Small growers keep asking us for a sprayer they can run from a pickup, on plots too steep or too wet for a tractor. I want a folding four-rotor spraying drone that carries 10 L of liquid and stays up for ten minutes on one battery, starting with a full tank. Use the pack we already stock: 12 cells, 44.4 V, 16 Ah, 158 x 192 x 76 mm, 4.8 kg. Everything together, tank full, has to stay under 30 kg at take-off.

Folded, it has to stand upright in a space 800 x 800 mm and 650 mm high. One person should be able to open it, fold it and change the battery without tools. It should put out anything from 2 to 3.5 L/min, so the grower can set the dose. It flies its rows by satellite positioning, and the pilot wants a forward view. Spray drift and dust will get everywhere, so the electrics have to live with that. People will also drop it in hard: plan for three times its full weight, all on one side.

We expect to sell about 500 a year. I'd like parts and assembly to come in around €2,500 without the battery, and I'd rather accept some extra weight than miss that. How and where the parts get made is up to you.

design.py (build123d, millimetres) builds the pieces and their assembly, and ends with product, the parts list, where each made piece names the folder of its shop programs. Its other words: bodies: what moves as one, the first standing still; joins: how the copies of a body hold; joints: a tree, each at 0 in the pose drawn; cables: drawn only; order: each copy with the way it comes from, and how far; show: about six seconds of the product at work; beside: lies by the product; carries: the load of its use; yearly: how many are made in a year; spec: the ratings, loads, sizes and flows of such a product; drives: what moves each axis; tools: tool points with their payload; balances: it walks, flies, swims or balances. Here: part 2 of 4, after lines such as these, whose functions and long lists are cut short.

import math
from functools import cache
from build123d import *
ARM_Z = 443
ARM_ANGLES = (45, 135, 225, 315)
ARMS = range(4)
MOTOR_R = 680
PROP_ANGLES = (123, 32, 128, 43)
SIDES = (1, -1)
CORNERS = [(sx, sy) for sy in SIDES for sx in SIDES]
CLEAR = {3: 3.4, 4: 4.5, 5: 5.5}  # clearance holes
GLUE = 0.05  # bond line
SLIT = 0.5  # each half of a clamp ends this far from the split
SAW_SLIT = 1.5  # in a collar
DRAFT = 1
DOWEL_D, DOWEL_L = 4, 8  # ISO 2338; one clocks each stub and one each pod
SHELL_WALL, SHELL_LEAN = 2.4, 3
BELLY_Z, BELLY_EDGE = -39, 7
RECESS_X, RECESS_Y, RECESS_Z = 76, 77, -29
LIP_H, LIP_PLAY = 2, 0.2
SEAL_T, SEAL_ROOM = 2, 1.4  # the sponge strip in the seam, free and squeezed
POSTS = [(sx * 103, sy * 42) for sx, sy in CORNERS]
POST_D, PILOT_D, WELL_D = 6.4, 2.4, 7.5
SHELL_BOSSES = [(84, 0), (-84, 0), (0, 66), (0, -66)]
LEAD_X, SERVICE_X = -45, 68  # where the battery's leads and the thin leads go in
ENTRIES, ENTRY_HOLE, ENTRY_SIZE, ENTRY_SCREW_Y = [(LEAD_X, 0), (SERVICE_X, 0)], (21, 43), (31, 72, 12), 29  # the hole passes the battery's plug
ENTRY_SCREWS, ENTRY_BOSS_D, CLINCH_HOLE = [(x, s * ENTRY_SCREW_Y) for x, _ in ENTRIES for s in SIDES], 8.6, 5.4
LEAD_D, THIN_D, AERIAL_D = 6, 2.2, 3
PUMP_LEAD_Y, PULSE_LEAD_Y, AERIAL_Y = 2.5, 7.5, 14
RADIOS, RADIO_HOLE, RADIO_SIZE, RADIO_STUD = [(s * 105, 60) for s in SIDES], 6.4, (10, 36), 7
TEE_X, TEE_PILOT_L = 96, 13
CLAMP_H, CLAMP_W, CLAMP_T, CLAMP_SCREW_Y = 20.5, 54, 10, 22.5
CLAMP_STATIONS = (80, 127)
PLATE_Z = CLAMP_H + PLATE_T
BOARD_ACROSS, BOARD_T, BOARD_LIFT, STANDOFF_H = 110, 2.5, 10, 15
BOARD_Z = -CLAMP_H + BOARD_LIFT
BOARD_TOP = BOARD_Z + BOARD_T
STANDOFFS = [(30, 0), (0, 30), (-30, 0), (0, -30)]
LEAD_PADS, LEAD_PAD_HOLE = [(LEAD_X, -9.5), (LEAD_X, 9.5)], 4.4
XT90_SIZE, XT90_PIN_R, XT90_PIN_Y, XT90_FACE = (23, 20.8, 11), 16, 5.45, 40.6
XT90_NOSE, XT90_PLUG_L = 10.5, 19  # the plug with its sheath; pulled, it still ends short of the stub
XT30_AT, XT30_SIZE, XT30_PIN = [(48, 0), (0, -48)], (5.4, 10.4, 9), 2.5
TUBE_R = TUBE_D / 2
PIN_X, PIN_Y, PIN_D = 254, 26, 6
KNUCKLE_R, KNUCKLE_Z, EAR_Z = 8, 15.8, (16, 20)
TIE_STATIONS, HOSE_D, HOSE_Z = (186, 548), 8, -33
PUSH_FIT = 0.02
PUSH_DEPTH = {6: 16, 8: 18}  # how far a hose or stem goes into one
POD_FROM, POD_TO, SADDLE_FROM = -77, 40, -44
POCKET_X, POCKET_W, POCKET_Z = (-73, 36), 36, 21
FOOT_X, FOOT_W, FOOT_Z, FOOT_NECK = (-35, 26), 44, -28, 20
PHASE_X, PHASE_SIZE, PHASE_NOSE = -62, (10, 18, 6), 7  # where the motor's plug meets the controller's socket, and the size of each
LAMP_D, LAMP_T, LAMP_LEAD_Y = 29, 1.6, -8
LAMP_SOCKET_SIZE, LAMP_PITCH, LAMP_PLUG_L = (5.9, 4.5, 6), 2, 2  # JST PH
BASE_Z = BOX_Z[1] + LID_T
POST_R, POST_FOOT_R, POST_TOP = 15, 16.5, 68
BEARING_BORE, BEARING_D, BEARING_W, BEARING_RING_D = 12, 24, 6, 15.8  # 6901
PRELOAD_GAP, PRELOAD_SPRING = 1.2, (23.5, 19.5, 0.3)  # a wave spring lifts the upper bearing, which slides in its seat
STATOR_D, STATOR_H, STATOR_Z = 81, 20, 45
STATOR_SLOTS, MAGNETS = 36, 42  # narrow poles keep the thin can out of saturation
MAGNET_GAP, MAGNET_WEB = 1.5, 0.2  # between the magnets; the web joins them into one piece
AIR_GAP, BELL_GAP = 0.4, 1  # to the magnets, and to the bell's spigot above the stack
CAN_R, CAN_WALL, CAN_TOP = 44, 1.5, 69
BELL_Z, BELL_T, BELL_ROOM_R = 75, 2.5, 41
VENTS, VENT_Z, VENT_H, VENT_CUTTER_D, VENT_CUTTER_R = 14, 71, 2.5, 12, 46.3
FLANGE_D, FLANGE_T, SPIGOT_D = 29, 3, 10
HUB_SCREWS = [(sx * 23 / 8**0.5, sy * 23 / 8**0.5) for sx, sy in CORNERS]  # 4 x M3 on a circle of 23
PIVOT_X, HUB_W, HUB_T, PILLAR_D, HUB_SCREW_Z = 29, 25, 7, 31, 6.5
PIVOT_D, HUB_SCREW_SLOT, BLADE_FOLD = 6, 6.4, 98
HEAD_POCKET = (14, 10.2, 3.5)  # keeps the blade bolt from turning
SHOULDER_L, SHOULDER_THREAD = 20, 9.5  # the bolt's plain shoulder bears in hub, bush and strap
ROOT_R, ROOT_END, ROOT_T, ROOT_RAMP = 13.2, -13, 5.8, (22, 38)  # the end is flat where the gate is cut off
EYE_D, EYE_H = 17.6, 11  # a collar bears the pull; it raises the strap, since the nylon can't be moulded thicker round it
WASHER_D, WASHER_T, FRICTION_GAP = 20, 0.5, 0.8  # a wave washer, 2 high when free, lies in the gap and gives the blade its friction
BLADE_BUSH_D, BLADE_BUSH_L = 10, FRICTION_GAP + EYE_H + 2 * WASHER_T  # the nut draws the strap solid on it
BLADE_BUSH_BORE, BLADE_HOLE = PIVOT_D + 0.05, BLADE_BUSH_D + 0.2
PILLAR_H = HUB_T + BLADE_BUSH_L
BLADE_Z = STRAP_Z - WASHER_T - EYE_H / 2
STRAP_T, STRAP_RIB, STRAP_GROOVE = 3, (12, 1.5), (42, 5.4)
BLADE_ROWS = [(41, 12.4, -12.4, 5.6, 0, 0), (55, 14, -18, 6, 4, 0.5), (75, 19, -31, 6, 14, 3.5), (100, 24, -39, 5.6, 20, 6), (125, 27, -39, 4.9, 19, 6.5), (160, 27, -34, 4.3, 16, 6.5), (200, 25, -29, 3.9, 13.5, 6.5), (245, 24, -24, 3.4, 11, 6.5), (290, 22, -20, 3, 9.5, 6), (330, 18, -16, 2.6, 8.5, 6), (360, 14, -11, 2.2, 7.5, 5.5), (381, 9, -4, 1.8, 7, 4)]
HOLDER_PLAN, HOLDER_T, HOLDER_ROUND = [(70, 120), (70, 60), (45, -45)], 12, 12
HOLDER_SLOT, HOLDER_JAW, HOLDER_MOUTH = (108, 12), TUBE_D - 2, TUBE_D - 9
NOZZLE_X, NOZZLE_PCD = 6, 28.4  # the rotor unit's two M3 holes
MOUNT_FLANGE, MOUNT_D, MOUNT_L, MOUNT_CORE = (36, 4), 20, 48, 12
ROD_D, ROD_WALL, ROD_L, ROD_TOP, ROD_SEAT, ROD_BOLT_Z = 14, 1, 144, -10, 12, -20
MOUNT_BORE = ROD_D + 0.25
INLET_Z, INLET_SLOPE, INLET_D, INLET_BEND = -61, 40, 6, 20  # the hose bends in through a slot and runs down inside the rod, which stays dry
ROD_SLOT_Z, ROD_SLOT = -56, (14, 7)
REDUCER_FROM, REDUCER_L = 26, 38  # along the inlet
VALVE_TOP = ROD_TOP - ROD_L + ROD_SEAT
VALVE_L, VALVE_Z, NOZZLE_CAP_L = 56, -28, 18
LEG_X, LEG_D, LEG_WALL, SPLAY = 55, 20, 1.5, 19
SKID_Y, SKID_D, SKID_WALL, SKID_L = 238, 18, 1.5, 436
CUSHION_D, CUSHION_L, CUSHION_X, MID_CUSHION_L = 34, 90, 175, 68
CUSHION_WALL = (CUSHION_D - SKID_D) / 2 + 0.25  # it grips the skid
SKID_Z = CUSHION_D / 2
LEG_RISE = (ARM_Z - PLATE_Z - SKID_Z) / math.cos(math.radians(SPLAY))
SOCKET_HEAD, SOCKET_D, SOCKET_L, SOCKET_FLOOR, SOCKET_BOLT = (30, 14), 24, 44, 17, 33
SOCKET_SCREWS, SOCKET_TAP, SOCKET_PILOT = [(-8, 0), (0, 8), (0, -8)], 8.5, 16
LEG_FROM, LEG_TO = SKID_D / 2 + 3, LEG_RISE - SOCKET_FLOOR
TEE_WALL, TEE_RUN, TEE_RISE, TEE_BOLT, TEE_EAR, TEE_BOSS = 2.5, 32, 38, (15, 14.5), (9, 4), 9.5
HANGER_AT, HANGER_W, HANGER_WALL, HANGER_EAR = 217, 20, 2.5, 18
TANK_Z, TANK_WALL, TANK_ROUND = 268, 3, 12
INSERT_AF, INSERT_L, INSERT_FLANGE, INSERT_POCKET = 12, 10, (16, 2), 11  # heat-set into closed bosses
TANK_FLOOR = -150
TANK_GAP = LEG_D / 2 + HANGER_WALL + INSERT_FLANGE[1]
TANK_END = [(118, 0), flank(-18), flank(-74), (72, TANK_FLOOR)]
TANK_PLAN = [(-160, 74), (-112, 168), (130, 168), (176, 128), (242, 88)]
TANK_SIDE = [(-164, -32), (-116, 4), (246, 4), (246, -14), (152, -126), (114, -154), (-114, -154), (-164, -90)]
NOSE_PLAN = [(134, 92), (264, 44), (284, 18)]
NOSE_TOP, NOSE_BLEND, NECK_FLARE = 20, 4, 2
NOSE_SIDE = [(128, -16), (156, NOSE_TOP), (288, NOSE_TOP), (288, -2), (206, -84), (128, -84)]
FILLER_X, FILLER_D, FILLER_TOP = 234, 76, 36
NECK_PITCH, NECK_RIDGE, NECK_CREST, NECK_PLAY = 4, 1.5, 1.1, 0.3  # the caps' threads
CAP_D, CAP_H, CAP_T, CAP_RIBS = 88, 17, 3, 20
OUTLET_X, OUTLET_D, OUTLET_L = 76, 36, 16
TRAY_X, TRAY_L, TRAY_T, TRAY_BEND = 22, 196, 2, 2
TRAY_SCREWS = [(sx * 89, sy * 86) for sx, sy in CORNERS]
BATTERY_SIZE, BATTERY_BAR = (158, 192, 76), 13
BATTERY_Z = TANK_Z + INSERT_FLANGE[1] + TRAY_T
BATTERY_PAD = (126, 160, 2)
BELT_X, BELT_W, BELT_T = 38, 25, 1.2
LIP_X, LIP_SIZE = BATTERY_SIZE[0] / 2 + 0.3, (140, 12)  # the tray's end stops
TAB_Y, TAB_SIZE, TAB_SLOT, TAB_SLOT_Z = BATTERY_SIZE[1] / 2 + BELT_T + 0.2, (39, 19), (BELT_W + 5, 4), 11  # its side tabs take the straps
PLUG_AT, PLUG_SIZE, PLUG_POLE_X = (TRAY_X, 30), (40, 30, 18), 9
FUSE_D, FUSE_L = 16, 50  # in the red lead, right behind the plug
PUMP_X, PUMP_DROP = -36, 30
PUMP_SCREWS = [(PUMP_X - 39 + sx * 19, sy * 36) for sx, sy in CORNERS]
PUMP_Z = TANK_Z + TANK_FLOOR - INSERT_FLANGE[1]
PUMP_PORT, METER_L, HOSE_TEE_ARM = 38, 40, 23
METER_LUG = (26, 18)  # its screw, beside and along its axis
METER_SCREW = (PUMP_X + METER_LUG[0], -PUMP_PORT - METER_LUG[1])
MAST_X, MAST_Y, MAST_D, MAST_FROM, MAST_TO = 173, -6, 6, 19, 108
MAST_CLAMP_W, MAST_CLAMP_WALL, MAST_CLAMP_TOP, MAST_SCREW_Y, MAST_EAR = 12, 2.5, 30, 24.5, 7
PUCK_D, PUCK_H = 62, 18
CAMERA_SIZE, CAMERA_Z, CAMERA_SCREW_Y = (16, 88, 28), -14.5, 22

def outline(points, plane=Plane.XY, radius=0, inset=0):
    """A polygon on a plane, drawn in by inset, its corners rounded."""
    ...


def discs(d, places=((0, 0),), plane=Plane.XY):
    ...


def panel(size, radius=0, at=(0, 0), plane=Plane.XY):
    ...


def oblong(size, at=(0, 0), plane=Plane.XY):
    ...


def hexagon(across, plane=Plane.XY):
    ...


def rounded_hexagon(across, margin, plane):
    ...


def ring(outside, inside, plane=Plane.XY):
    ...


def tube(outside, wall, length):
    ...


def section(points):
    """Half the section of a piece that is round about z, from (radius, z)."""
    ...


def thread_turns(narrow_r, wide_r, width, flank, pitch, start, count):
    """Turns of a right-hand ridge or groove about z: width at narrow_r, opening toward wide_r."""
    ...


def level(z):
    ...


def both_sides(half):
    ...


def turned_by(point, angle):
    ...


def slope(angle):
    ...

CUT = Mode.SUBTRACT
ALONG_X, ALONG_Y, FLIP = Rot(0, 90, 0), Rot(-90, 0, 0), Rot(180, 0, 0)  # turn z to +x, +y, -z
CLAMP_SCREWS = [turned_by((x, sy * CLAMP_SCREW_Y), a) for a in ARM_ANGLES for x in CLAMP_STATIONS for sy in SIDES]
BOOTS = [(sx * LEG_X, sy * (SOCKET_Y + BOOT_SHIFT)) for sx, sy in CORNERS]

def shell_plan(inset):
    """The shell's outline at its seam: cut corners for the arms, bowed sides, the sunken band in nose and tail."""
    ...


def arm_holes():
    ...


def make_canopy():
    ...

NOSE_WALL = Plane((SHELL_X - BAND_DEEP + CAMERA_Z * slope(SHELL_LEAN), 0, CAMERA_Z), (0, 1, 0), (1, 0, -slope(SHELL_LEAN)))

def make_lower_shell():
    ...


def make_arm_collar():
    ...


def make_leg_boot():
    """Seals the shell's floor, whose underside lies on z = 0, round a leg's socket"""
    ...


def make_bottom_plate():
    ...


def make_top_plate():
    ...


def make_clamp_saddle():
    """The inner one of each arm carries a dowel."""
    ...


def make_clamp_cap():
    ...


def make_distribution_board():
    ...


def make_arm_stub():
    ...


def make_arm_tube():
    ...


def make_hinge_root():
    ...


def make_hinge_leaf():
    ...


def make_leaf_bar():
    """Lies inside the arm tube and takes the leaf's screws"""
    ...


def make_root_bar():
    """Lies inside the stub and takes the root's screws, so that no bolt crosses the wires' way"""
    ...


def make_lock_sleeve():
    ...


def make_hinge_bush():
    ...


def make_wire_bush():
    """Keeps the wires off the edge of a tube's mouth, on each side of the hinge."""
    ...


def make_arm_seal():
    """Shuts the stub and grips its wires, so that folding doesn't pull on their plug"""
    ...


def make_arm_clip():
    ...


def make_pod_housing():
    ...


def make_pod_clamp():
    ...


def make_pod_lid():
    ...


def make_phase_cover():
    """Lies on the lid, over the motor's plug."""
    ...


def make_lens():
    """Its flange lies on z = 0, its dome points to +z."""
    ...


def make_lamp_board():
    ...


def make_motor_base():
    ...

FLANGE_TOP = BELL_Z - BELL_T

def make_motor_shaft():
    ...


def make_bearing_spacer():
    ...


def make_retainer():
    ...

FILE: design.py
CAN_BORE = CAN_R - CAN_WALL
CAN_SECTION = [(CAN_BORE, STATOR_Z), (CAN_R - 0.3, STATOR_Z), (CAN_R, STATOR_Z + 0.3), (CAN_R, CAN_TOP), (CAN_BORE + 0.3, CAN_TOP), (CAN_BORE, CAN_TOP - 0.3)]


def make_rotor_can():
    with BuildPart() as p:
        revolve(section(CAN_SECTION), Axis.Z)
    return p.part


BELL_FROM = STATOR_Z + STATOR_H + BELL_GAP
BELL_OUTSIDE = [(CAN_BORE - 0.4, BELL_FROM), (CAN_BORE - GLUE, BELL_FROM + 0.6), (CAN_BORE - GLUE, CAN_TOP), (CAN_R, CAN_TOP), (CAN_R, BELL_Z - 1.5), (CAN_R - 2.5, BELL_Z)]
BELL_INSIDE = [(SPIGOT_D / 2, BELL_Z), (SPIGOT_D / 2, FLANGE_TOP), (BELL_ROOM_R, FLANGE_TOP), (BELL_ROOM_R, BELL_FROM)]


def make_motor_bell():
    with BuildPart() as p:
        revolve(section(BELL_OUTSIDE + BELL_INSIDE), Axis.Z)
        extrude(discs(CLEAR[3], HUB_SCREWS, level(BELL_Z)), -BELL_T, mode=CUT)
        with Locations((0, 0, VENT_Z)), PolarLocations(VENT_CUTTER_R, VENTS):
            Cylinder(VENT_CUTTER_D / 2, VENT_H, mode=CUT)
    return p.part


PIVOTS = [(s * PIVOT_X, 0) for s in SIDES]


def strap_plan():
    return oblong((2 * PIVOT_X + HUB_W, HUB_W))


def pillar_plan():
    return discs(PILLAR_D) & strap_plan()


def screw_slots():
    """From each of the hub's screws outward through the pillar."""
    reach = math.hypot(*HUB_SCREWS[0])
    return [oblong((reach + HUB_SCREW_SLOT, HUB_SCREW_SLOT), (1.5 * reach, 0), level(HUB_SCREW_Z)).rotate(Axis.Z, math.degrees(math.atan2(y, x))) for x, y in HUB_SCREWS]


def head_pockets():
    return [panel(HEAD_POCKET, 2.6, at) for at in PIVOTS]


def make_hub():
    """Its pillar stops the blades a little past their stowed place; its pockets hold the bolts' heads."""
    with BuildPart() as p:
        extrude(strap_plan(), HUB_T)
        extrude(pillar_plan(), PILLAR_H)
        extrude(discs(SPIGOT_D), PILLAR_H, mode=CUT)
        extrude(discs(CLEAR[3], HUB_SCREWS), PILLAR_H, mode=CUT)
        for slot in screw_slots():
            extrude(slot, PILLAR_H, mode=CUT)
        extrude(discs(PIVOT_D, PIVOTS), HUB_T, mode=CUT)
        for pocket in head_pockets():
            extrude(pocket, HEAD_POCKET[2], mode=CUT)
    return p.part


STRAP_H = STRAP_T + STRAP_RIB[1]


def rib_plan():
    return oblong((2 * PIVOT_X + STRAP_RIB[0], STRAP_RIB[0]))


def make_blade_strap():
    with BuildPart() as p:
        extrude(strap_plan(), STRAP_T)
        extrude(rib_plan(), STRAP_H)
        extrude(oblong(STRAP_GROOVE, plane=level(STRAP_T)), STRAP_H, mode=CUT)
        extrude(discs(PIVOT_D, PIVOTS), STRAP_H, mode=CUT)
    return p.part


def make_blade_washer():
    with BuildPart() as p:
        extrude(ring(WASHER_D, BLADE_BUSH_D + 0.3), WASHER_T)
    return p.part


def make_blade_bush():
    return tube(BLADE_BUSH_D, (BLADE_BUSH_D - BLADE_BUSH_BORE) / 2, BLADE_BUSH_L)


def aerofoil(row, hand):
    """The upper and the lower line of a blade's section, each from the leading to the trailing edge."""
    radius, lead, trail, thick, angle, camber = row
    chord, lines = lead - trail, []
    for s in SIDES:
        points = []
        for k in range(11):
            u = (1 - math.cos(k * math.pi / 10)) / 2
            y = lead - u * chord
            middle = y * slope(angle) + chord * camber / 25 * u * (1 - u)
            half = thick * math.sqrt(u * (1 - u)) * (1.22 - 0.62 * u)
            points.append((radius - PIVOT_X, hand * y, middle + s * half))
        lines.append(Edge.make_spline([Vector(q) for q in points], parameters=list(range(11))))
    return lines


def blade_root():
    """The eye with its collar; its faces ramp down into the aerofoil without a step."""
    with BuildPart() as root:
        with BuildSketch(mode=Mode.PRIVATE) as plan:
            Circle(ROOT_R)
            Rectangle(ROOT_RAMP[1], 2 * ROOT_R, align=(Align.MIN, Align.CENTER))
            split(bisect_by=Plane.YZ.offset(ROOT_END))
        for s in SIDES:
            extrude(plan.sketch, s * ROOT_T / 2, taper=DRAFT)
            extrude(outline([(ROOT_RAMP[0], s * ROOT_T / 2), (ROOT_RAMP[1], s * 1), (ROOT_RAMP[1], s * ROOT_T / 2)], Plane.XZ), ROOT_R, both=True, mode=CUT)
            extrude(discs(EYE_D), s * EYE_H / 2, taper=DRAFT)
    return root.part


def blade(hand):
    with BuildPart() as p:
        loft([Face(Wire(aerofoil(row, hand))) for row in BLADE_ROWS])
        add(blade_root())
        Cylinder(BLADE_HOLE / 2, EYE_H, mode=CUT)
    return p.part


def make_ccw_blade():
    return blade(1)


def make_cw_blade():
    return blade(-1)


def make_blade_holder():
    """It is pushed over the blades' tips and swung on to the arm, which enters from the side."""
    reach = HOLDER_PLAN[0][0]
    with BuildPart() as p:
        extrude(outline([*HOLDER_PLAN, *[(-x, y) for x, y in reversed(HOLDER_PLAN)]], radius=HOLDER_ROUND), HOLDER_T)
        extrude(oblong(HOLDER_SLOT, (0, BLADE_Z)), HOLDER_T, mode=CUT)
        extrude(discs(HOLDER_JAW), HOLDER_T, mode=CUT)
        extrude(outline(both_sides([(0, HOLDER_MOUTH / 2), (TUBE_R, HOLDER_MOUTH / 2), (reach, TUBE_R + 5)])), HOLDER_T, mode=CUT)
    return p.part


# ---- Nozzle
INLET = Plane((0, 0, INLET_Z), (0, 1, 0), (-1, 0, slope(INLET_SLOPE)))


def mount_radius(z):
    return MOUNT_D / 2 + 0.2 + (z + MOUNT_FLANGE[1]) * slope(0.6)


def mount_moulding():
    (flange_d, flange_t), core = MOUNT_FLANGE, MOUNT_CORE / 2
    with BuildPart() as p:
        revolve(section([(0, 0), (flange_d / 2, 0), (flange_d / 2 - 0.2, -flange_t), *[(mount_radius(z), z) for z in (-flange_t, -MOUNT_L)], (MOUNT_BORE / 2 + 0.5, -MOUNT_L), (core + 0.5, 1 - MOUNT_L), (core, -flange_t), (0, -flange_t)]), Axis.Z)
        extrude(discs(CLEAR[3], [(s * NOZZLE_PCD / 2, 0) for s in SIDES]), -flange_t, mode=CUT)
    return p.part


def make_nozzle_mount():
    r = MOUNT_BORE / 2
    with BuildPart() as p:
        add(mount_moulding())
        revolve(section([(0, -MOUNT_L), (r, -MOUNT_L), (r, ROD_TOP), (0, ROD_TOP + r * slope(31))]), Axis.Z, mode=CUT)
        extrude(discs(CLEAR[3], [(0, ROD_BOLT_Z)], Plane.YZ), MOUNT_D, both=True, mode=CUT)
    return p.part


def rod_slot():
    return oblong(ROD_SLOT, (ROD_SLOT_Z, 0), Plane((0, 0, 0), (0, 0, 1), (-1, 0, 0)))


def make_nozzle_rod():
    with BuildPart() as p:
        extrude(ring(ROD_D, ROD_D - 2 * ROD_WALL, level(ROD_TOP)), -ROD_L)
        extrude(discs(CLEAR[3], [(0, ROD_BOLT_Z)], Plane.YZ), ROD_D, both=True, mode=CUT)
        extrude(rod_slot(), ROD_D, mode=CUT)
    return p.part


# ---- Landing gear
def make_leg():
    with BuildPart() as p:
        extrude(ring(LEG_D, LEG_D - 2 * LEG_WALL), LEG_TO - LEG_FROM)
        extrude(discs(CLEAR[3], [(0, LEG_RISE - SOCKET_BOLT - LEG_FROM)], Plane.YZ), LEG_D, both=True, mode=CUT)
    return p.part


def make_skid():
    return tube(SKID_D, SKID_WALL, SKID_L)


def make_end_cushion():
    return tube(CUSHION_D, CUSHION_WALL, CUSHION_L)


def make_middle_cushion():
    return tube(CUSHION_D, CUSHION_WALL, MID_CUSHION_L)


SOCKET_FACE = Plane((0, 0, 0), (1, 0, 0), (0, slope(SPLAY), 1))
SOCKET_TOP = SOCKET_HEAD[0] / 2 * slope(SPLAY) + 0.5
SOCKET_OUTSIDE = [(SOCKET_D / 2 - 0.5, -SOCKET_L), (SOCKET_D / 2, 0.5 - SOCKET_L), (SOCKET_D / 2, -SOCKET_HEAD[1] - 3), (SOCKET_HEAD[0] / 2, -SOCKET_HEAD[1]), (SOCKET_HEAD[0] / 2, SOCKET_TOP)]
SOCKET_INSIDE = [(LEG_D / 2 + 0.05, -SOCKET_FLOOR), (LEG_D / 2 + 0.05, 0.5 - SOCKET_L), (LEG_D / 2 + 0.55, -SOCKET_L)]
SOCKET_TAPS = [(s * x, y) for x, y in SOCKET_SCREWS[:1] for s in SIDES] + SOCKET_SCREWS[1:]


def make_leg_socket():
    """The leg runs along z; the slanted face lies against the bottom plate."""
    with BuildPart() as p:
        revolve(section([*SOCKET_OUTSIDE, (0, SOCKET_TOP), (0, SOCKET_PILOT / 2 * slope(20) - SOCKET_FLOOR), (SOCKET_PILOT / 2, -SOCKET_FLOOR), *SOCKET_INSIDE]), Axis.Z)
        split(bisect_by=SOCKET_FACE, keep=Keep.BOTTOM)
        extrude(discs(4, SOCKET_TAPS, SOCKET_FACE), -SOCKET_TAP, mode=CUT)
        extrude(discs(CLEAR[3], [(0, -SOCKET_BOLT)], Plane.YZ), SOCKET_D, both=True, mode=CUT)
    return p.part


TEE_BOLTS = [(s * TEE_BOLT[0], TEE_BOLT[1]) for s in SIDES]


def tee_bores():
    rise = LEG_D / 2
    with BuildPart() as p:
        extrude(discs(SKID_D, plane=Plane.YZ), TEE_RUN, both=True)
        revolve(outline([(0, 0), (rise - 2.5, 0), (rise - 2, LEG_FROM - 0.3), (rise, LEG_FROM), (rise, TEE_RISE + 5), (0, TEE_RISE + 5.5)]), Axis.Y)
    return p.part


def make_tee_half():
    """The skid runs along x and the leg along y; two halves are drawn together on them."""
    run, rise = SKID_D / 2, LEG_D / 2
    with BuildPart() as p:
        revolve(outline([(-TEE_RUN / 2 - 0.5, 0), (-TEE_RUN / 2, run + TEE_WALL), (TEE_RUN / 2, run + TEE_WALL), (TEE_RUN / 2 + 0.5, 0)]), Axis.X)
        revolve(outline([(0, 0), (rise + TEE_WALL - 1.5, 0), (rise + TEE_WALL, run), (rise + TEE_WALL, TEE_RISE), (0, TEE_RISE + 0.5)]), Axis.Y)
        extrude(discs(TEE_EAR[0], TEE_BOLTS[:1]), TEE_EAR[1], taper=3)
        extrude(discs(TEE_EAR[0] - 1, TEE_BOLTS[1:]), TEE_BOSS, taper=2)
        split(bisect_by=level(SLIT), keep=Keep.TOP)
        add(tee_bores(), mode=CUT)
        extrude(discs(CLEAR[3], TEE_BOLTS[:1]), TEE_EAR[1], mode=CUT)
        extrude(discs(6.6, TEE_BOLTS[:1], level(TEE_EAR[1])), 8, taper=-2, mode=CUT)
        extrude(discs(PILOT_D + 0.1, TEE_BOLTS[1:]), TEE_BOSS + 2, mode=CUT)
    return p.part


HANGER_BACK, HANGER_FRONT, HANGER_TIP, HANGER_SLIT_Y = -LEG_D / 2 - HANGER_WALL, 4.5, HANGER_EAR + 6, -3.5


def hanger_section():
    with BuildSketch() as sketch:
        Circle(LEG_D / 2 + HANGER_WALL)
        add(outline([(0, HANGER_BACK), (HANGER_TIP, HANGER_BACK), (HANGER_TIP, HANGER_FRONT), (0, HANGER_FRONT)]))
        Circle(LEG_D / 2, mode=CUT)
    return sketch.sketch


def make_tank_hanger():
    """A slit collar: the screw that holds the tank draws it shut on the leg."""
    with BuildPart() as p:
        extrude(hanger_section(), HANGER_W / 2, both=True)
        extrude(panel((30, SAW_SLIT), at=(15, HANGER_SLIT_Y)), HANGER_W / 2, both=True, mode=CUT)
        extrude(discs(CLEAR[5], [(HANGER_EAR, 0)], Plane.XZ), 20, both=True, mode=CUT)
    return p.part


# ---- Places
def arm(k):
    return Pos(0, 0, ARM_Z) * Rot(0, 0, ARM_ANGLES[k])


def hinge(k):
    return arm(k) * Pos(PIN_X, 0, 0)


def pod(k):
    return arm(k) * Pos(MOTOR_R, 0, 0)


def rotor(k):
    return pod(k) * Rot(0, 0, PROP_ANGLES[k] - ARM_ANGLES[k])


def pivot(k, j):
    return rotor(k) * Rot(0, 0, 180 * j) * Pos(PIVOT_X, 0, 0)


def nozzle(k):
    return pod(k) * Pos(NOZZLE_X, 0, FOOT_Z)


def leg(sx, sy):
    """On the skid's axis; z runs up the leg and y points outward."""
    return Pos(sx * LEG_X, sy * SKID_Y, SKID_Z) * Rot(0, 0, 90 - 90 * sy) * Rot(SPLAY, 0, 0)


def hanger(sx, sy):
    """Its ear points away from the other leg of the pair."""
    return leg(sx, sy) * Pos(0, 0, HANGER_AT) * Rot(0, 90 - 90 * sx * sy, 0)


BODY, TANK = Pos(0, 0, ARM_Z), Pos(0, 0, TANK_Z)
# Where the tank's inserts stand, z pointing out of the wall.
INSERT_PLACES = [
    *[Pos(0, 0, -TANK_Z) * hanger(*c) * Pos(HANGER_EAR, -TANK_GAP, 0) * ALONG_Y for c in CORNERS],
    *[Pos(TRAY_X + x, y, 0) for x, y in TRAY_SCREWS],
    *[Pos(x, y, TANK_FLOOR) * FLIP for x, y in [*PUMP_SCREWS, METER_SCREW]],
]


# ---- Tank
def neck_thread(crest_r, root_r, start):
    return [Rot(0, 0, 90) * turn for turn in thread_turns(crest_r, root_r, NECK_CREST, 25, NECK_PITCH, start, 2)]


def tank_neck(d, length, inset):
    """A threaded neck with a flared foot, on a wall at z = 0."""
    r, foot = d / 2 - inset, NECK_FLARE - inset * slope(22.5)
    with BuildPart() as p:
        revolve(section([(0, foot - 7), (r + 7, foot - 7), (r, foot), (r, length - inset), (0, length - inset)]), Axis.Z)
        if not inset:
            add(neck_thread(r + NECK_RIDGE, r - 0.3, length - 2.5 * NECK_PITCH))
    return p.part


def cap_thread(d):
    """The ridge in a cap for a neck of diameter d that ends at z = 0."""
    return neck_thread(d / 2 + NECK_PLAY, d / 2 + NECK_RIDGE + NECK_PLAY + 0.3, -3 * NECK_PITCH)


@cache
def tank_body(inset):
    """The tank as a solid, inset from its outside: a faceted belly and a raised nose, with round edges and two necks."""
    with BuildPart() as belly:
        extrude(outline([(-y, z) for y, z in reversed(TANK_END)] + TANK_END, Plane.YZ, inset=TANK_ROUND), 300, both=True)
        extrude(outline(both_sides(TANK_PLAN), inset=TANK_ROUND), 300, both=True, mode=Mode.INTERSECT)
        extrude(outline(TANK_SIDE, Plane.XZ, inset=TANK_ROUND), 300, both=True, mode=Mode.INTERSECT)
        offset(amount=TANK_ROUND - inset, kind=Kind.ARC)
    with BuildPart() as nose:
        extrude(outline(both_sides(NOSE_PLAN), inset=TANK_ROUND), 300, both=True)
        extrude(outline(NOSE_SIDE, Plane.XZ, inset=TANK_ROUND), 300, both=True, mode=Mode.INTERSECT)
        offset(amount=TANK_ROUND - inset, kind=Kind.ARC)
    with BuildPart() as body:
        add(belly.part)
        add(nose.part)
        fillet(body.edges(Select.NEW), NOSE_BLEND + inset)
        with Locations((FILLER_X, 0, NOSE_TOP)):
            add(tank_neck(FILLER_D, FILLER_TOP - NOSE_TOP, inset))
        with Locations(Pos(OUTLET_X, 0, TANK_FLOOR) * FLIP):
            add(tank_neck(OUTLET_D, OUTLET_L, inset))
    return body.part


FILLER_MOUTH, OUTLET_MOUTH = 50, 22


@cache
def insert_pocket():
    """What a pin of the mould leaves for an insert: the hexagon keeps it from turning."""
    with BuildPart() as p:
        extrude(hexagon(INSERT_AF), -INSERT_POCKET)
    return p.part


def make_tank():
    """The melt closes over the pin for each insert, so that no screw's hole reaches the liquid."""
    with BuildPart() as boss:
        extrude(rounded_hexagon(INSERT_AF, TANK_WALL, level(-1)), 1 - INSERT_POCKET - TANK_WALL)
        fillet(boss.edges().group_by(Axis.Z)[0], TANK_WALL - 0.1)
        extrude(rounded_hexagon(INSERT_AF, TANK_WALL + 1.8, level(1 - TANK_WALL)), -2, taper=45)
    with BuildPart() as p:
        add(tank_body(0))
        add(tank_body(TANK_WALL), mode=CUT)
        extrude(discs(FILLER_MOUTH, [(FILLER_X, 0)], level(FILLER_TOP)), -TANK_WALL, mode=CUT)
        extrude(discs(OUTLET_MOUTH, [(OUTLET_X, 0)], level(TANK_FLOOR - OUTLET_L)), TANK_WALL, mode=CUT)
        with Locations(*INSERT_PLACES):
            add(boss.part)
            add(insert_pocket(), mode=CUT)
    return p.part


def tray_floor():
    """The flat of the tray between its bends; the corners run on past the lips, for the screws."""
    lip_from, tab_from = LIP_X - TRAY_BEND, TAB_Y - TRAY_BEND
    with BuildSketch() as floor:
        RectangleRounded(TRAY_L, 2 * tab_from, 8)
        for s in SIDES:
            add(panel((40, LIP_SIZE[0]), at=(s * (lip_from + 20), 0)), mode=CUT)
        for sx, sy in CORNERS:
            add(panel((40, 3), 1, (sx * (lip_from + 18), sy * (LIP_SIZE[0] / 2 + 1.5))), mode=CUT)
        add(discs(CLEAR[5], TRAY_SCREWS), mode=CUT)
        with GridLocations(18, 84, 8, 2):
            SlotOverall(64, 9, rotation=90, mode=CUT)
    return floor.sketch


def upstand(at, height, plane):
    """The section of a flange that is bent up from the tray, with its inner face at a distance from the middle."""
    with BuildSketch(plane) as sketch:
        with Locations((at - TRAY_BEND, TRAY_T + TRAY_BEND)):
            Circle(TRAY_BEND + TRAY_T)
            Circle(TRAY_BEND, mode=CUT)
            Rectangle(height, height, align=(Align.MIN, Align.MAX), mode=Mode.INTERSECT)
        with Locations((at, TRAY_T + TRAY_BEND)):
            Rectangle(TRAY_T, height - TRAY_T - TRAY_BEND, align=Align.MIN)
    return sketch.sketch


def make_battery_tray():
    with BuildPart() as p:
        extrude(tray_floor(), TRAY_T)
        for a in (0, 180):
            extrude(upstand(LIP_X, LIP_SIZE[1], Plane.XZ).rotate(Axis.Z, a), LIP_SIZE[0] / 2, both=True)
            for s in SIDES:
                extrude(upstand(TAB_Y, TAB_SIZE[1], Plane.YZ.offset(s * BELT_X)).rotate(Axis.Z, a), TAB_SIZE[0] / 2, both=True)
        for s in SIDES:
            extrude(oblong(TAB_SLOT, (s * BELT_X, TAB_SLOT_Z), Plane.XZ), TAB_Y + TRAY_T, both=True, mode=CUT)
    return p.part


def make_battery_pad():
    """Lies between the tray and the cells, inside their frame"""
    with BuildPart() as p:
        extrude(panel(BATTERY_PAD, 6), BATTERY_PAD[2])
    return p.part


# ---- Antenna mast
def mast_clamp_section():
    outside = TUBE_R + MAST_CLAMP_WALL
    with BuildSketch() as sketch:
        Circle(outside)
        add(panel((12, MAST_CLAMP_TOP), 1.5, (MAST_Y, MAST_CLAMP_TOP / 2)))
        add(panel((14, 2 * MAST_EAR), 1.5, (MAST_SCREW_Y - 3, 0)))
        fillet([v for v in sketch.vertices() if abs(math.hypot(v.X, v.Y) - outside) < 0.01 and v.X > 1 - outside], 3.2)
        Circle(TUBE_R, mode=CUT)
    return sketch.sketch


def make_mast_clamp():
    """Lies flat: the arm runs along z and the mast along y."""
    with BuildPart() as p:
        extrude(mast_clamp_section(), MAST_CLAMP_W / 2, both=True)
        extrude(panel((20, SAW_SLIT), at=(MAST_SCREW_Y, 0)), MAST_CLAMP_W / 2, both=True, mode=CUT)
        extrude(discs(MAST_D + 2 * GLUE, [(MAST_Y, 0)], Plane.XZ.offset(-MAST_CLAMP_TOP)), MAST_CLAMP_TOP - MAST_FROM, mode=CUT)
        extrude(discs(CLEAR[3], [(MAST_SCREW_Y, 0)], Plane.XZ), -MAST_EAR, mode=CUT)
        extrude(discs(3, [(MAST_SCREW_Y, 0)], Plane.XZ), MAST_EAR, mode=CUT)
    return p.part


def make_mast():
    with BuildPart() as p:
        extrude(discs(MAST_D), MAST_TO - MAST_FROM)
    return p.part


# ---- Bought parts: their outsides only
@cache
def make_screw(kind, d, length):
    head_d, head_h, key = {"cap": {3: (5.5, 3, 2.5), 4: (7, 4, 3), 5: (8.5, 5, 4)}, "button": {3: (5.7, 1.65, 2), 4: (7.6, 2.2, 2.5), 5: (9.5, 2.75, 3)}, "sunk": {3: (6.72, 0, 2)}, "tapping": {2.9: (5.5, 2.4, 2)}}[kind][d]
    r, head_r, tip = d / 2, head_d / 2, 0.12 * d
    shank = [(0, -length), (0.3, -length), (r, 0.8 * d - length)] if kind == "tapping" else [(0, -length), (r - tip, -length), (r, tip - length)]
    head = {
        "cap": [(r, 0), (head_r, 0), (head_r, 0.9 * head_h), (head_r - 0.1 * head_h, head_h)],
        "button": [(r, 0), (head_r, 0), (head_r, 0.15 * head_h), (0.8 * head_r, 0.65 * head_h), (0.48 * head_r, head_h)],
        "sunk": [(r, r - head_r), (head_r, 0)],
        "tapping": [(r, 0), (head_r, 0), (head_r, 0.58 * head_h), (0.65 * head_r, head_h)],
    }[kind]
    with BuildPart() as p:
        revolve(section([*shank, *head, (0, head_h)]), Axis.Z)
        extrude(hexagon(key, level(head_h)), -0.33 * d, mode=CUT)
    return p.part


@cache
def make_lock_nut(d):
    across, flats, height = {3: (5.5, 2.4, 4), 4: (7, 3.2, 5), 5: (8, 4.7, 6.2)}[d]
    with BuildPart() as p:
        extrude(hexagon(across), flats)
        extrude(discs(0.94 * across, plane=level(flats)), height - flats, taper=15)
        extrude(discs(d), height, mode=CUT)
    return p.part


def make_blade_bolt():
    r, tip = PIVOT_D / 2 - 0.01, -SHOULDER_L - SHOULDER_THREAD
    with BuildPart() as p:
        revolve(section([(0, tip), (1.9, tip), (2.5, tip + 0.6), (2.5, -SHOULDER_L), (r - 0.3, -SHOULDER_L), (r, 0.3 - SHOULDER_L), (r, 0), (0, 0)]), Axis.Z)
        extrude(hexagon(HEAD_POCKET[1] - 0.2), HEAD_POCKET[2] - 0.2)
    return p.part


def make_nut_washer():
    return tube(10, 2.35, 1)


def make_blade_spring():
    """DIN 137 wave washer, drawn flat."""
    return tube(20, 4.75, 0.5)


def make_bearing_spring():
    """Three waves, pressed to the height at which it sits."""
    outside, bore, thickness = PRELOAD_SPRING
    rise = (PRELOAD_GAP - thickness) / 2
    rims = [Edge.make_spline([Vector(*turned_by((d / 2, 0), a), rise * (1 - math.cos(math.radians(3 * a)))) for a in range(0, 360, 10)], periodic=True) for d in (outside, bore)]
    with BuildPart() as p:
        add(Solid.extrude(Face.make_surface_from_curves(*rims), (0, 0, thickness)))
    return p.part

def make_dowel():
    with BuildPart() as p:
        extrude(discs(DOWEL_D), DOWEL_L)
        chamfer(p.edges().filter_by(GeomType.CIRCLE), 0.4)
    return p.part


def make_clinch_nut():
    with BuildPart() as p:
        extrude(ring(7.9, 4), 2)
        extrude(ring(CLINCH_HOLE, 4), -0.9)
    return p.part


def make_hinge_pin():
    """ISO 7379 shoulder screw 6 x 40, M5."""
    grip = 2 * EAR_Z[1]
    with BuildPart() as p:
        revolve(section([(0, -grip - 9.5), (2, -grip - 9.5), (2.5, -grip - 9), (2.5, -grip), (PIN_D / 2 - 0.01, -grip), (PIN_D / 2 - 0.01, 0), (5, 0), (5, 4), (4.5, 4.5), (0, 4.5)]), Axis.Z)
        extrude(hexagon(3, level(4.5)), -2.5, mode=CUT)
    return p.part


def make_bearing_inner():
    return tube(BEARING_RING_D, (BEARING_RING_D - BEARING_BORE) / 2, BEARING_W)


def make_bearing_outer():
    bore = BEARING_RING_D / 2 + 0.1
    with BuildPart() as p:
        revolve(section([(bore, 0.3), (bore + 2, 0.3), (bore + 2, 0), (BEARING_D / 2, 0), (BEARING_D / 2, BEARING_W), (bore + 2, BEARING_W), (bore + 2, BEARING_W - 0.3), (bore, BEARING_W - 0.3)]), Axis.Z)
    return p.part


WINDING_H = 3


def make_stator():
    with BuildPart() as p:
        extrude(ring(STATOR_D, 2 * POST_R), STATOR_H)
        extrude(ring(STATOR_D - 5, 44, level(-WINDING_H)), STATOR_H + 2 * WINDING_H)
        with Locations((0, 0, STATOR_H / 2)), PolarLocations(32, STATOR_SLOTS, 180 / STATOR_SLOTS):
            Box(22, 1.2, 30, mode=CUT)
    return p.part


def make_magnet_ring():
    outside, bore = CAN_BORE - GLUE, STATOR_D / 2 + AIR_GAP
    with BuildPart() as p:
        extrude(ring(2 * outside, 2 * bore), STATOR_H)
        with PolarLocations(bore, MAGNETS):
            Box(2 * (outside - bore - MAGNET_WEB), MAGNET_GAP, 2 * STATOR_H, mode=CUT)
    return p.part


ESC_Z, PHASE_Z = (POCKET_Z + 3, POCKET_Z + 4.6), BASE_Z + PHASE_SIZE[2] / 2 + 0.2


def make_speed_controller():
    """Its heat spreader lies on the pocket's floor; the supply pads look down into the wire well, and its phase socket stands up through the lid."""
    with BuildPart() as p:
        extrude(panel((80, 30), 2, (-28, 0), level(POCKET_Z)), ESC_Z[0] - POCKET_Z)
        extrude(panel((POCKET_X[1] - POCKET_X[0] - 2, POCKET_W - 2), 4, (sum(POCKET_X) / 2, 0), level(ESC_Z[0])), ESC_Z[1] - ESC_Z[0])
        with Locations((-40, 0, ESC_Z[1])), GridLocations(11, 14, 3, 2):
            Box(8, 10, 4.6)
        with Locations((14, 0, ESC_Z[1] + 2.6)), GridLocations(1, 8, 1, 4):
            Cylinder(3.1, 18, rotation=(0, 90, 0))
        with Locations((-8, 0, ESC_Z[1])):
            Box(10, 10, 3)
        extrude(panel(PHASE_SIZE, 1, (PHASE_X - PHASE_SIZE[0] / 2, 0), level(ESC_Z[1])), PHASE_Z + PHASE_SIZE[2] / 2 - ESC_Z[1])
        extrude(keyed(PHASE_SIZE[1] - 2, PHASE_SIZE[2] - 1.6, Plane((PHASE_X, 0, PHASE_Z), (0, 1, 0), (1, 0, 0))), -PHASE_NOSE - 0.5, mode=CUT)
    return p.part


def make_phase_plug():
    length, width, height = PHASE_SIZE
    with BuildPart() as p:
        extrude(keyed(width, height, Plane.YZ), length)
        extrude(keyed(width - 1.98, height - 1.58, Plane.YZ), -PHASE_NOSE)
    return p.part


def make_lamp_socket():
    width, depth, height = LAMP_SOCKET_SIZE
    with BuildPart() as p:
        extrude(panel(LAMP_SOCKET_SIZE), height)
        extrude(keyed(width - 1, depth - 1, level(height)), 1.5 - height, mode=CUT)
    return p.part


def make_lamp_plug():
    width, depth, height = LAMP_SOCKET_SIZE
    with BuildPart() as p:
        extrude(panel(LAMP_SOCKET_SIZE), LAMP_PLUG_L)
        extrude(keyed(width - 0.98, depth - 0.98, Plane.XY), 2 - height)
    return p.part


def make_inlet_hose():
    """From the reducer, through the rod, to the push-fit socket in the nozzle body."""
    start = INLET.offset(REDUCER_FROM + PUSH_DEPTH[INLET_D])
    with BuildPart() as p:
        with BuildLine() as path:
            FilletPolyline(start.origin, INLET.origin, (0, 0, VALVE_TOP - ROD_SEAT - PUSH_DEPTH[INLET_D]), radius=INLET_BEND)
        sweep(ring(INLET_D, INLET_D - 2, start), path.line)
    return p.part


def make_reducer():
    """Push-fit union from 6 mm to 8 mm hose, along z."""
    small, large, stops = INLET_D / 2 - PUSH_FIT, HOSE_D / 2, (PUSH_DEPTH[INLET_D], REDUCER_L - PUSH_DEPTH[HOSE_D])
    with BuildPart() as p:
        revolve(section([(2, stops[0]), (small, stops[0]), (small, 0), (5.5, 0), (5.5, 16), (4.8, 18), (6.8, 20), (6.8, 34), (5, 34), (5, 36), (6.8, 36), (6.8, REDUCER_L), (large, REDUCER_L), (large, stops[1]), (2, stops[1])]), Axis.Z)
    return p.part


def make_nozzle_body():
    """Nozzle body with a strainer and a diaphragm anti-drip valve at its side; the nut at its top clamps the rod, and a push-fit socket under that takes the hose."""
    with BuildPart() as p:
        revolve(section([(0, 0), (9, 0), (9, -16), (10.5, -18), (10.5, -36), (8, -38), (8, -42), (10, -42), (10, -45), (8.5, -45), (8.5, -VALVE_L), (0, -VALVE_L)]), Axis.Z)
        for d, reach in ((19, 14), (16, 40)):
            extrude(discs(d, [(0, VALVE_Z)], Plane.YZ), -reach)
        extrude(discs(27, [(0, VALVE_Z)], Plane.YZ.offset(-13)), -15)
        extrude(hexagon(19), -8)
        extrude(discs(ROD_D), -ROD_SEAT, mode=CUT)
        extrude(discs(INLET_D - 2 * PUSH_FIT), -ROD_SEAT - PUSH_DEPTH[INLET_D], mode=CUT)
        extrude(discs(4), -VALVE_L, mode=CUT)
    return p.part


def make_nozzle_cap():
    """Winged quick cap with its flat-fan tip; z = 0 is the end of the nozzle body."""
    with BuildPart() as p:
        revolve(section([(8.4, 10), (13.5, 10), (13.5, 0), (10, 10 - NOZZLE_CAP_L), (5, 10 - NOZZLE_CAP_L), (4, -12), (0.6, -12), (0.6, -9), (3, -7), (3, 0), (8.4, 0)]), Axis.Z)
        for s in SIDES:
            extrude(outline([(s * 12, 9), (s * 19, 8), (s * 19, 1), (s * 10, -4)], Plane.YZ), 1.5, both=True)
        with Locations((0, 0, -12)):
            Box(1.4, 10, 3, mode=CUT)
    return p.part


def make_hose_tie():
    """Cable tie round the arm, with an eye for the hose."""
    with BuildPart() as p:
        with BuildSketch(Plane.YZ):
            Circle(TUBE_R + 1.2)
            add(panel((5, 12), at=(0, -TUBE_R - 6)))
            add(discs(HOSE_D + 3.6, [(0, HOSE_Z)]))
            add(discs(HOSE_D + 1, [(0, HOSE_Z)]), mode=CUT)
            Circle(TUBE_R, mode=CUT)
        extrude(amount=2.4, both=True)
    return p.part


def make_cable_entry(leads):
    """A frame in two halves that close round finished leads and grip them in rubber; its gasket lies on z = 0."""
    with BuildPart() as p:
        extrude(panel(ENTRY_SIZE, 6), -ENTRY_SIZE[2])
        extrude(panel((0.6, ENTRY_SIZE[1]), plane=level(-ENTRY_SIZE[2])), 0.5, mode=CUT)
        for d, y in [*leads, *[(CLEAR[4], s * ENTRY_SCREW_Y) for s in SIDES]]:
            extrude(discs(d, [(0, y)]), -ENTRY_SIZE[2], mode=CUT)
    return p.part


def make_seam_seal(toward):
    """The length of sponge strip that lies in the canopy's rebate between two arms; the lip presses into it."""
    with BuildPart() as p:
        extrude(Pos(0, 0, LIP_H + SEAL_ROOM) * (shell_plan(SHELL_WALL / 2 - LIP_PLAY / 2) - shell_plan(SHELL_WALL)), -SEAL_T, dir=(0, 0, 1))
        for hole in arm_holes():
            extrude(hole, 30, mode=CUT)
    return p.solids().sort_by(toward)[-1]


def make_radio_antenna():
    """A stub antenna with a bulkhead stud; its seal lies on z = 0."""
    r, length = RADIO_SIZE[0] / 2, RADIO_SIZE[1]
    with BuildPart() as p:
        revolve(section([(0, -length), (r - 2.5, -length), (r - 1, 2 - length), (r, -3), (r + 1, -3), (r + 1, 0), (3, 0), (3, RADIO_STUD), (0, RADIO_STUD)]), Axis.Z)
    return p.part


def make_radio_nut():
    with BuildPart() as p:
        extrude(hexagon(10), 3)
        extrude(discs(6), 3, mode=CUT)
    return p.part


def make_insert():
    """Blind insert M5; the tank's outside lies on z = 0."""
    with BuildPart() as p:
        extrude(hexagon(INSERT_AF + 0.06), -INSERT_L)
        chamfer(p.edges().group_by(Axis.Z)[0], 0.6)
        extrude(discs(INSERT_FLANGE[0]), INSERT_FLANGE[1])
        extrude(discs(5, plane=level(1.5 - INSERT_L)), INSERT_L + INSERT_FLANGE[1], mode=CUT)
    return p.part


def make_filler_cap():
    """z = 0 is the top of the tank's neck."""
    r, bore = CAP_D / 2, FILLER_D / 2 + NECK_RIDGE + NECK_PLAY
    with BuildPart() as p:
        revolve(section([(3, 0), (bore, 0), (bore, CAP_T - CAP_H), (r - 1.5, CAP_T - CAP_H), (r - 1.5, CAP_T - 2), (r - 3.5, CAP_T), (r - 7, CAP_T), (r - 8, CAP_T - 1), (6, CAP_T - 1), (5, CAP_T + 2), (3, CAP_T + 2)]), Axis.Z)
        add(cap_thread(FILLER_D))
        with Locations((0, 0, CAP_T - CAP_H)), PolarLocations(r - 1.8, CAP_RIBS):
            Cylinder(1.8, CAP_H - 3, align=(Align.CENTER, Align.CENTER, Align.MIN))
    return p.part


def make_vent_plug():
    """Breather plug with its tethered dust cap."""
    with BuildPart() as p:
        revolve(section([(0.8, -8), (2.6, -8), (3.7, -5), (3.05, -5), (3.05, 0), (8, 0), (8, 1.5), (5, 1.5), (4.5, 7), (0.8, 7)]), Axis.Z)
        extrude(panel((4, 20), at=(0, -16)), 1.2)
        extrude(ring(15, 7, Plane((0, -31, 0))), 2.5)
    return p.part


OUTLET_PORT = (-26, -12)


def make_outlet_cap():
    """Sump cap with strainer and a push-fit elbow; z = 0 is the end of the tank's neck."""
    r, (reach, drop) = OUTLET_D / 2 + NECK_RIDGE + NECK_PLAY, OUTLET_PORT
    with BuildPart() as p:
        revolve(section([(0, 22), (8, 22), (9, 0), (r, 0), (r, 14), (r + 2, 14), (r + 2, -3), (7, -4), (7, drop - 7), (0, drop - 7)]), Axis.Z)
        extrude(discs(13, [(0, drop)], Plane.YZ), reach)
        extrude(discs(HOSE_D, [(0, drop)], Plane.YZ), reach, mode=CUT)
        extrude(discs(HOSE_D + 1, plane=level(drop - 4.5)), 36, mode=CUT)
        with Locations((0, 0, 10)), PolarLocations(7, 6):
            Box(8, 2, 16, mode=CUT)
        add([FLIP * ridge for ridge in cap_thread(OUTLET_D)])
    return p.part


def make_pump():
    """Brushless diaphragm pump with its driver; its foot lies on z = 0, its ports along y."""
    feet = [(x - PUMP_X, y) for x, y in PUMP_SCREWS]
    with BuildPart() as p:
        extrude(panel((56, 86), 6, (-39, 0)), -3)
        extrude(panel((54, 54), 12, (0, -PUMP_DROP), Plane.YZ.offset(-18)), 36)
        extrude(panel((50, 24), 3, (-42, 0)), -12)
        extrude(discs(48, [(0, -PUMP_DROP)], Plane.YZ.offset(-18)), -62)
        extrude(discs(30, [(0, -PUMP_DROP)], Plane.YZ.offset(18)), 10)
        extrude(discs(16, [(0, -PUMP_DROP)], Plane.XZ), PUMP_PORT, both=True)
        extrude(discs(HOSE_D, [(0, -PUMP_DROP)], Plane.XZ), PUMP_PORT, both=True, mode=CUT)
        extrude(discs(CLEAR[5], feet), -3, mode=CUT)
    return p.part


def make_flowmeter():
    """Turbine flowmeter along z, with a plug-in stem at each end and a foot toward +y."""
    stem, reach, (beside, along) = HOSE_D / 2 + PUSH_FIT, PUSH_DEPTH[HOSE_D], METER_LUG
    foot = Plane.XZ.offset(-PUMP_DROP)
    with BuildPart() as p:
        revolve(section([(2.5, -reach), (stem, -reach), (stem, 0), (8, 0), (8, 8), (13, 9), (13, 31), (8, 32), (8, METER_L), (stem, METER_L), (stem, METER_L + reach), (2.5, METER_L + reach)]), Axis.Z)
        extrude(panel((16, 16), 2, (0, 20), Plane.YZ.offset(11)), 8)
        extrude(panel((12, 16), 2, (0, along), foot), PUMP_DROP - 10)
        extrude(panel((beside + 14, 16), 2, (beside / 2 + 1, along), foot), 3)
        extrude(discs(CLEAR[5], [METER_LUG], foot), 3, mode=CUT)
    return p.part


def make_hose_tee():
    """Push-fit tee for 8 mm hose: its run lies along y, its branch along x, its fixing hole along z."""
    with BuildPart() as p:
        extrude(discs(14, plane=Plane.XZ), HOSE_TEE_ARM, both=True)
        extrude(discs(13.6, plane=Plane.YZ), HOSE_TEE_ARM)
        extrude(panel((12, 9), 2, (-9, 0), level(3)), 4)
        extrude(discs(HOSE_D, plane=Plane.XZ), HOSE_TEE_ARM, both=True, mode=CUT)
        extrude(discs(HOSE_D - PUSH_FIT, plane=Plane.YZ), HOSE_TEE_ARM, mode=CUT)
        extrude(discs(CLEAR[3], [(-11, 0)]), 7, mode=CUT)
    return p.part


def battery_block():
    return panel([v - 3 for v in BATTERY_SIZE], 2, plane=level(1.5))


def make_battery_cells():
    with BuildPart() as p:
        extrude(battery_block(), BATTERY_SIZE[2] - 3)
        extrude(panel((PLUG_SIZE[0] - 6, PLUG_SIZE[2] - 4), 2, (PLUG_AT[0] - TRAY_X, PLUG_AT[1]), Plane.XZ.offset(BATTERY_SIZE[1] / 2)), -10, mode=CUT)
    return p.part


def make_battery_frame():
    x, y, z = BATTERY_SIZE
    with BuildPart() as p:
        extrude(panel(BATTERY_SIZE, 3), z)
        chamfer(p.edges().group_by(Axis.Z)[0], 1.2)
        extrude(battery_block(), z - 3, mode=CUT)
        for size in ((x, y - 2 * BATTERY_BAR, z - 2 * BATTERY_BAR), (x - 2 * BATTERY_BAR, y, z - 2 * BATTERY_BAR), (x - 2 * BATTERY_BAR, y - 2 * BATTERY_BAR, z)):
            with Locations((0, 0, z / 2)):
                Box(*size, mode=CUT)
    return p.part


def make_battery_strap():
    """Over the battery, out through a tab on each side, and back up on to itself; z = 0 is the tray's top."""
    y, top, eye, back = BATTERY_SIZE[1] / 2, BATTERY_SIZE[2], TAB_SLOT_Z + TAB_SLOT[1] / 2 - TRAY_T, TAB_Y + TRAY_T
    side = [(y + BELT_T, top + BELT_T), (y + BELT_T, eye), (back, eye), (back, top / 2), (back + BELT_T, top / 2), (back + BELT_T, eye - BELT_T), (y, eye - BELT_T), (y, top)]
    with BuildPart() as p:
        extrude(outline([*side, *[(-u, z) for u, z in reversed(side)]], Plane.YZ), BELT_W / 2, both=True)
    return p.part


def make_battery_plug():
    """Anti-spark plug; it points to -z."""
    with BuildPart() as p:
        extrude(panel((PLUG_SIZE[0], PLUG_SIZE[2]), 3), PLUG_SIZE[1])
        extrude(panel((PLUG_SIZE[0] - 5.96, PLUG_SIZE[2] - 3.96), 2), -8)
        extrude(discs(6, [(s * PLUG_POLE_X, 0) for s in SIDES]), PLUG_SIZE[1], both=True, mode=CUT)
    return p.part


def make_main_fuse():
    """Potted in line in the red lead, which is drawn right through it."""
    return tube(FUSE_D, (FUSE_D - LEAD_D) / 2, FUSE_L)


def keyed(width, height, plane):
    """The outline of an XT plug: two corners are cut, so that it goes in one way only."""
    w, h = width / 2, height / 2
    return outline([(-w, -h), (w - h / 2, -h), (w, -h / 2), (w, h / 2), (w - h / 2, h), (-w, h)], plane)


def make_xt90_socket():
    length, width, height = XT90_SIZE
    with BuildPart() as p:
        extrude(panel((width, height), plane=Plane.YZ), -length)
        extrude(keyed(width - 2, height - 2, Plane.YZ), -XT90_NOSE - 0.5, mode=CUT)
    return p.part


def make_xt90_plug():
    _, width, height = XT90_SIZE
    with BuildPart() as p:
        extrude(keyed(width, height - 0.6, Plane.YZ), XT90_PLUG_L)
        extrude(keyed(width - 1.98, height - 1.98, Plane.YZ), -XT90_NOSE)
    return p.part


def make_xt30_socket():
    height, width, length = XT30_SIZE
    with BuildPart() as p:
        extrude(keyed(width, height, Plane.XY), length)
        extrude(keyed(width - 1.6, height - 1.6, level(length)), -6, mode=CUT)
    return p.part


def make_xt30_plug():
    height, width, _ = XT30_SIZE
    with BuildPart() as p:
        extrude(keyed(width, height, Plane.XY), 7)
        extrude(keyed(width - 1.58, height - 1.58, Plane.XY), -5.5)
    return p.part


def make_standoff(height):
    with BuildPart() as p:
        extrude(hexagon(5), height)
        extrude(discs(3), height, mode=CUT)
    return p.part


def make_module(size):
    """An avionics box with a row of sockets along each long side."""
    with BuildPart() as p:
        extrude(panel(size, 3), size[2])
        chamfer(p.edges().group_by(Axis.Z)[-1], 1)
        with Locations((0, 0, size[2] / 2)), GridLocations(12, size[1], int(size[0] // 14), 2):
            Box(8, 1, 4, mode=CUT)
    return p.part


def make_antenna():
    r = PUCK_D / 2
    with BuildPart() as p:
        with BuildSketch(Plane.XZ):
            with BuildLine():
                Polyline((r, 6), (r, 4), (r - 6, 0), (6, 0), (5, -8), (MAST_D / 2 + GLUE, -8), (MAST_D / 2 + GLUE, 2), (0, 2), (0, PUCK_H - 2))
                Spline((0, PUCK_H - 2), (r - 7, PUCK_H - 5), (r, 6), tangents=((1, 0), (0, -1)))
            make_face()
        revolve(axis=Axis.Z)
        extrude(discs(7, [(0, 6)], Plane.YZ.offset(4 - r)), -9)
    return p.part


def make_camera():
    """Camera between two lamps; its back lies on z = 0."""
    depth, width, height = CAMERA_SIZE
    with BuildPart() as p:
        extrude(panel((width, height), 9), depth)
        chamfer(p.edges().group_by(Axis.Z)[-1], 2)
        extrude(discs(17, plane=level(depth)), 6)
        extrude(discs(11, plane=level(depth + 6)), -1.5, mode=CUT)
        extrude(discs(17, [(s * 29, 0) for s in SIDES], level(depth)), -3, taper=30, mode=CUT)
        extrude(discs(3, [(s * CAMERA_SCREW_Y, 0) for s in SIDES]), 8, mode=CUT)
    return p.part


CAMERA = BODY * NOSE_WALL.location
ANTENNA = arm(0) * Pos(MAST_X, MAST_Y, MAST_TO - 2) * Rot(0, 0, -ARM_ANGLES[0])
FILLER = TANK * Pos(FILLER_X, 0, FILLER_TOP)
OUTLET = TANK * Pos(OUTLET_X, 0, TANK_FLOOR - OUTLET_L)
PUMP = Pos(PUMP_X, 0, PUMP_Z)
METER = PUMP * Pos(0, -PUMP_PORT, -PUMP_DROP) * Rot(90, 0, 0)
HOSE_TEES = [PUMP * Pos(0, -PUMP_PORT - METER_L - HOSE_TEE_ARM, -PUMP_DROP) * Rot(0, 0, 90), *[BODY * Rot(0, 0, a) * Pos(TEE_X + 11, 0, BELLY_Z - 7) for a in (0, 180)]]
PLUG = Pos(PLUG_AT[0], 1.5 - BATTERY_SIZE[1] / 2, BATTERY_Z + PLUG_AT[1]) * Rot(90, 0, 0)
XT90_Z = BOARD_TOP + XT90_SIZE[2] / 2
XT30_PLACES = [BODY * Pos(x, y, BOARD_TOP) * Rot(0, 0, 90 if x else 0) for x, y in XT30_AT]
ON_TUBE = Rot(0, 90, 0) * Rot(0, 0, 90)  # turns a flat piece's z along the arm and its y up
LAMP_SOCKET = Pos(POD_TO, 0, LAMP_LEAD_Y) * ON_TUBE * FLIP
TRAY = Pos(TRAY_X, 0, BATTERY_Z)

if __name__ == "__main__":
    screw, nut = make_screw, make_lock_nut
    saddle, cap, stub, collar, root, leaf = make_clamp_saddle(), make_clamp_cap(), make_arm_stub(), make_arm_collar(), make_hinge_root(), make_hinge_leaf()
    bush, pin, clip, arm_tube, leaf_bar, sleeve, tie = make_hinge_bush(), make_hinge_pin(), make_arm_clip(), make_arm_tube(), make_leaf_bar(), make_lock_sleeve(), make_hose_tie()
    housing, pod_clamp, lid, esc, lens, lamp = make_pod_housing(), make_pod_clamp(), make_pod_lid(), make_speed_controller(), make_lens(), make_lamp_board()
    base, stator, magnets, can, bell, shaft = make_motor_base(), make_stator(), make_magnet_ring(), make_rotor_can(), make_motor_bell(), make_motor_shaft()
    inner, outer, retainer, hub, strap, washer = make_bearing_inner(), make_bearing_outer(), make_retainer(), make_hub(), make_blade_strap(), make_blade_washer()
    ccw_blade, cw_blade, blade_bolt, blade_bush, bearing_spacer = make_ccw_blade(), make_cw_blade(), make_blade_bolt(), make_blade_bush(), make_bearing_spacer()
    mount, rod, valve, nozzle_cap, inlet_hose, reducer = make_nozzle_mount(), make_nozzle_rod(), make_nozzle_body(), make_nozzle_cap(), make_inlet_hose(), make_reducer()
    socket, leg_tube, skid, tee, cushion, mid_cushion = make_leg_socket(), make_leg(), make_skid(), make_tee_half(), make_end_cushion(), make_middle_cushion()
    boot, arm_seal, wire_bush, root_bar, dowel, clinch_nut = make_leg_boot(), make_arm_seal(), make_wire_bush(), make_root_bar(), make_dowel(), make_clinch_nut()
    end_seal, side_seal, radio, radio_nut, holder = make_seam_seal(Axis.X), make_seam_seal(Axis.Y), make_radio_antenna(), make_radio_nut(), make_blade_holder()
    cover, phase_plug, lamp_socket, lamp_plug, nut_washer = make_phase_cover(), make_phase_plug(), make_lamp_socket(), make_lamp_plug(), make_nut_washer()
    bearing_spring, blade_spring = make_bearing_spring(), make_blade_spring()
    tank_hanger, insert, belt, hose_tee = make_tank_hanger(), make_insert(), make_battery_strap(), make_hose_tee()
    standoff, spacer, xt90, xt90_plug, xt30, xt30_plug = make_standoff(STANDOFF_H), make_standoff(BOARD_LIFT), make_xt90_socket(), make_xt90_plug(), make_xt30_socket(), make_xt30_plug()
    assembly = Compound(children=[
        BODY * Pos(0, 0, -PLATE_Z) * make_bottom_plate(),  # Bottom plate-1
        *[BODY * Pos(x, y, -CLAMP_H) * clinch_nut for x, y in ENTRY_SCREWS],  # Entry nut
        BODY * Pos(0, 0, CLAMP_H) * make_top_plate(),  # Top plate-1
        BODY * make_canopy(),  # Canopy-1
        *[BODY * Rot(0, 0, a) * end_seal for a in (0, 180)],  # End seal
        *[BODY * Rot(0, 0, a) * side_seal for a in (0, 180)],  # Side seal
        BODY * make_lower_shell(),  # Lower shell-1
        *[BODY * Pos(x, y, RECESS_Z) * Rot(0, 0, 180 * (y < 0)) * boot for x, y in BOOTS],  # Leg boot
        BODY * Pos(LEAD_X, 0, BELLY_Z) * make_cable_entry([(LEAD_D, y) for _, y in LEAD_PADS]),  # Lead entry-1
        BODY * Pos(SERVICE_X, 0, BELLY_Z) * make_cable_entry([(AERIAL_D, AERIAL_Y), *[(THIN_D, s * y) for y in (PUMP_LEAD_Y, PULSE_LEAD_Y) for s in SIDES]]),  # Service entry-1
        *[BODY * Pos(x, y, BELLY_Z - ENTRY_SIZE[2]) * FLIP * screw("button", 4, 35) for x, y in ENTRY_SCREWS],  # Entry screw
        *[BODY * Pos(x, y, BELLY_Z) * radio for x, y in RADIOS],  # Radio antenna
        *[BODY * Pos(x, y, BELLY_Z + SHELL_WALL) * radio_nut for x, y in RADIOS],  # Radio nut
        *[BODY * Pos(x, y, -SHELL_WALL) * FLIP * screw("tapping", 2.9, 13) for x, y in POSTS],  # Canopy screw
        *[BODY * Pos(x, y, -CLAMP_H) * screw("tapping", 2.9, 13) for x, y in SHELL_BOSSES],  # Shell screw
        *[arm(k) * Pos(x, 0, 0) * FLIP * ON_TUBE * saddle for k in ARMS for x in CLAMP_STATIONS],  # Clamp saddle
        *[arm(k) * Pos(CLAMP_STATIONS[0], 0, -CLAMP_H) * dowel for k in ARMS],  # Stub dowel
        *[arm(k) * Pos(x, 0, 0) * ON_TUBE * cap for k in ARMS for x in CLAMP_STATIONS],  # Clamp cap
        *[BODY * Pos(x, y, -PLATE_Z) * FLIP * screw("button", 4, 10) for x, y in CLAMP_SCREWS],  # Saddle screw
        *[BODY * Pos(x, y, PLATE_Z) * screw("button", 4, 35) for x, y in CLAMP_SCREWS],  # Clamp screw
        BODY * Pos(0, 0, BOARD_Z) * make_distribution_board(),  # Distribution board-1
        *[BODY * Pos(x, y, -CLAMP_H) * spacer for x, y in STANDOFFS],  # Board spacer
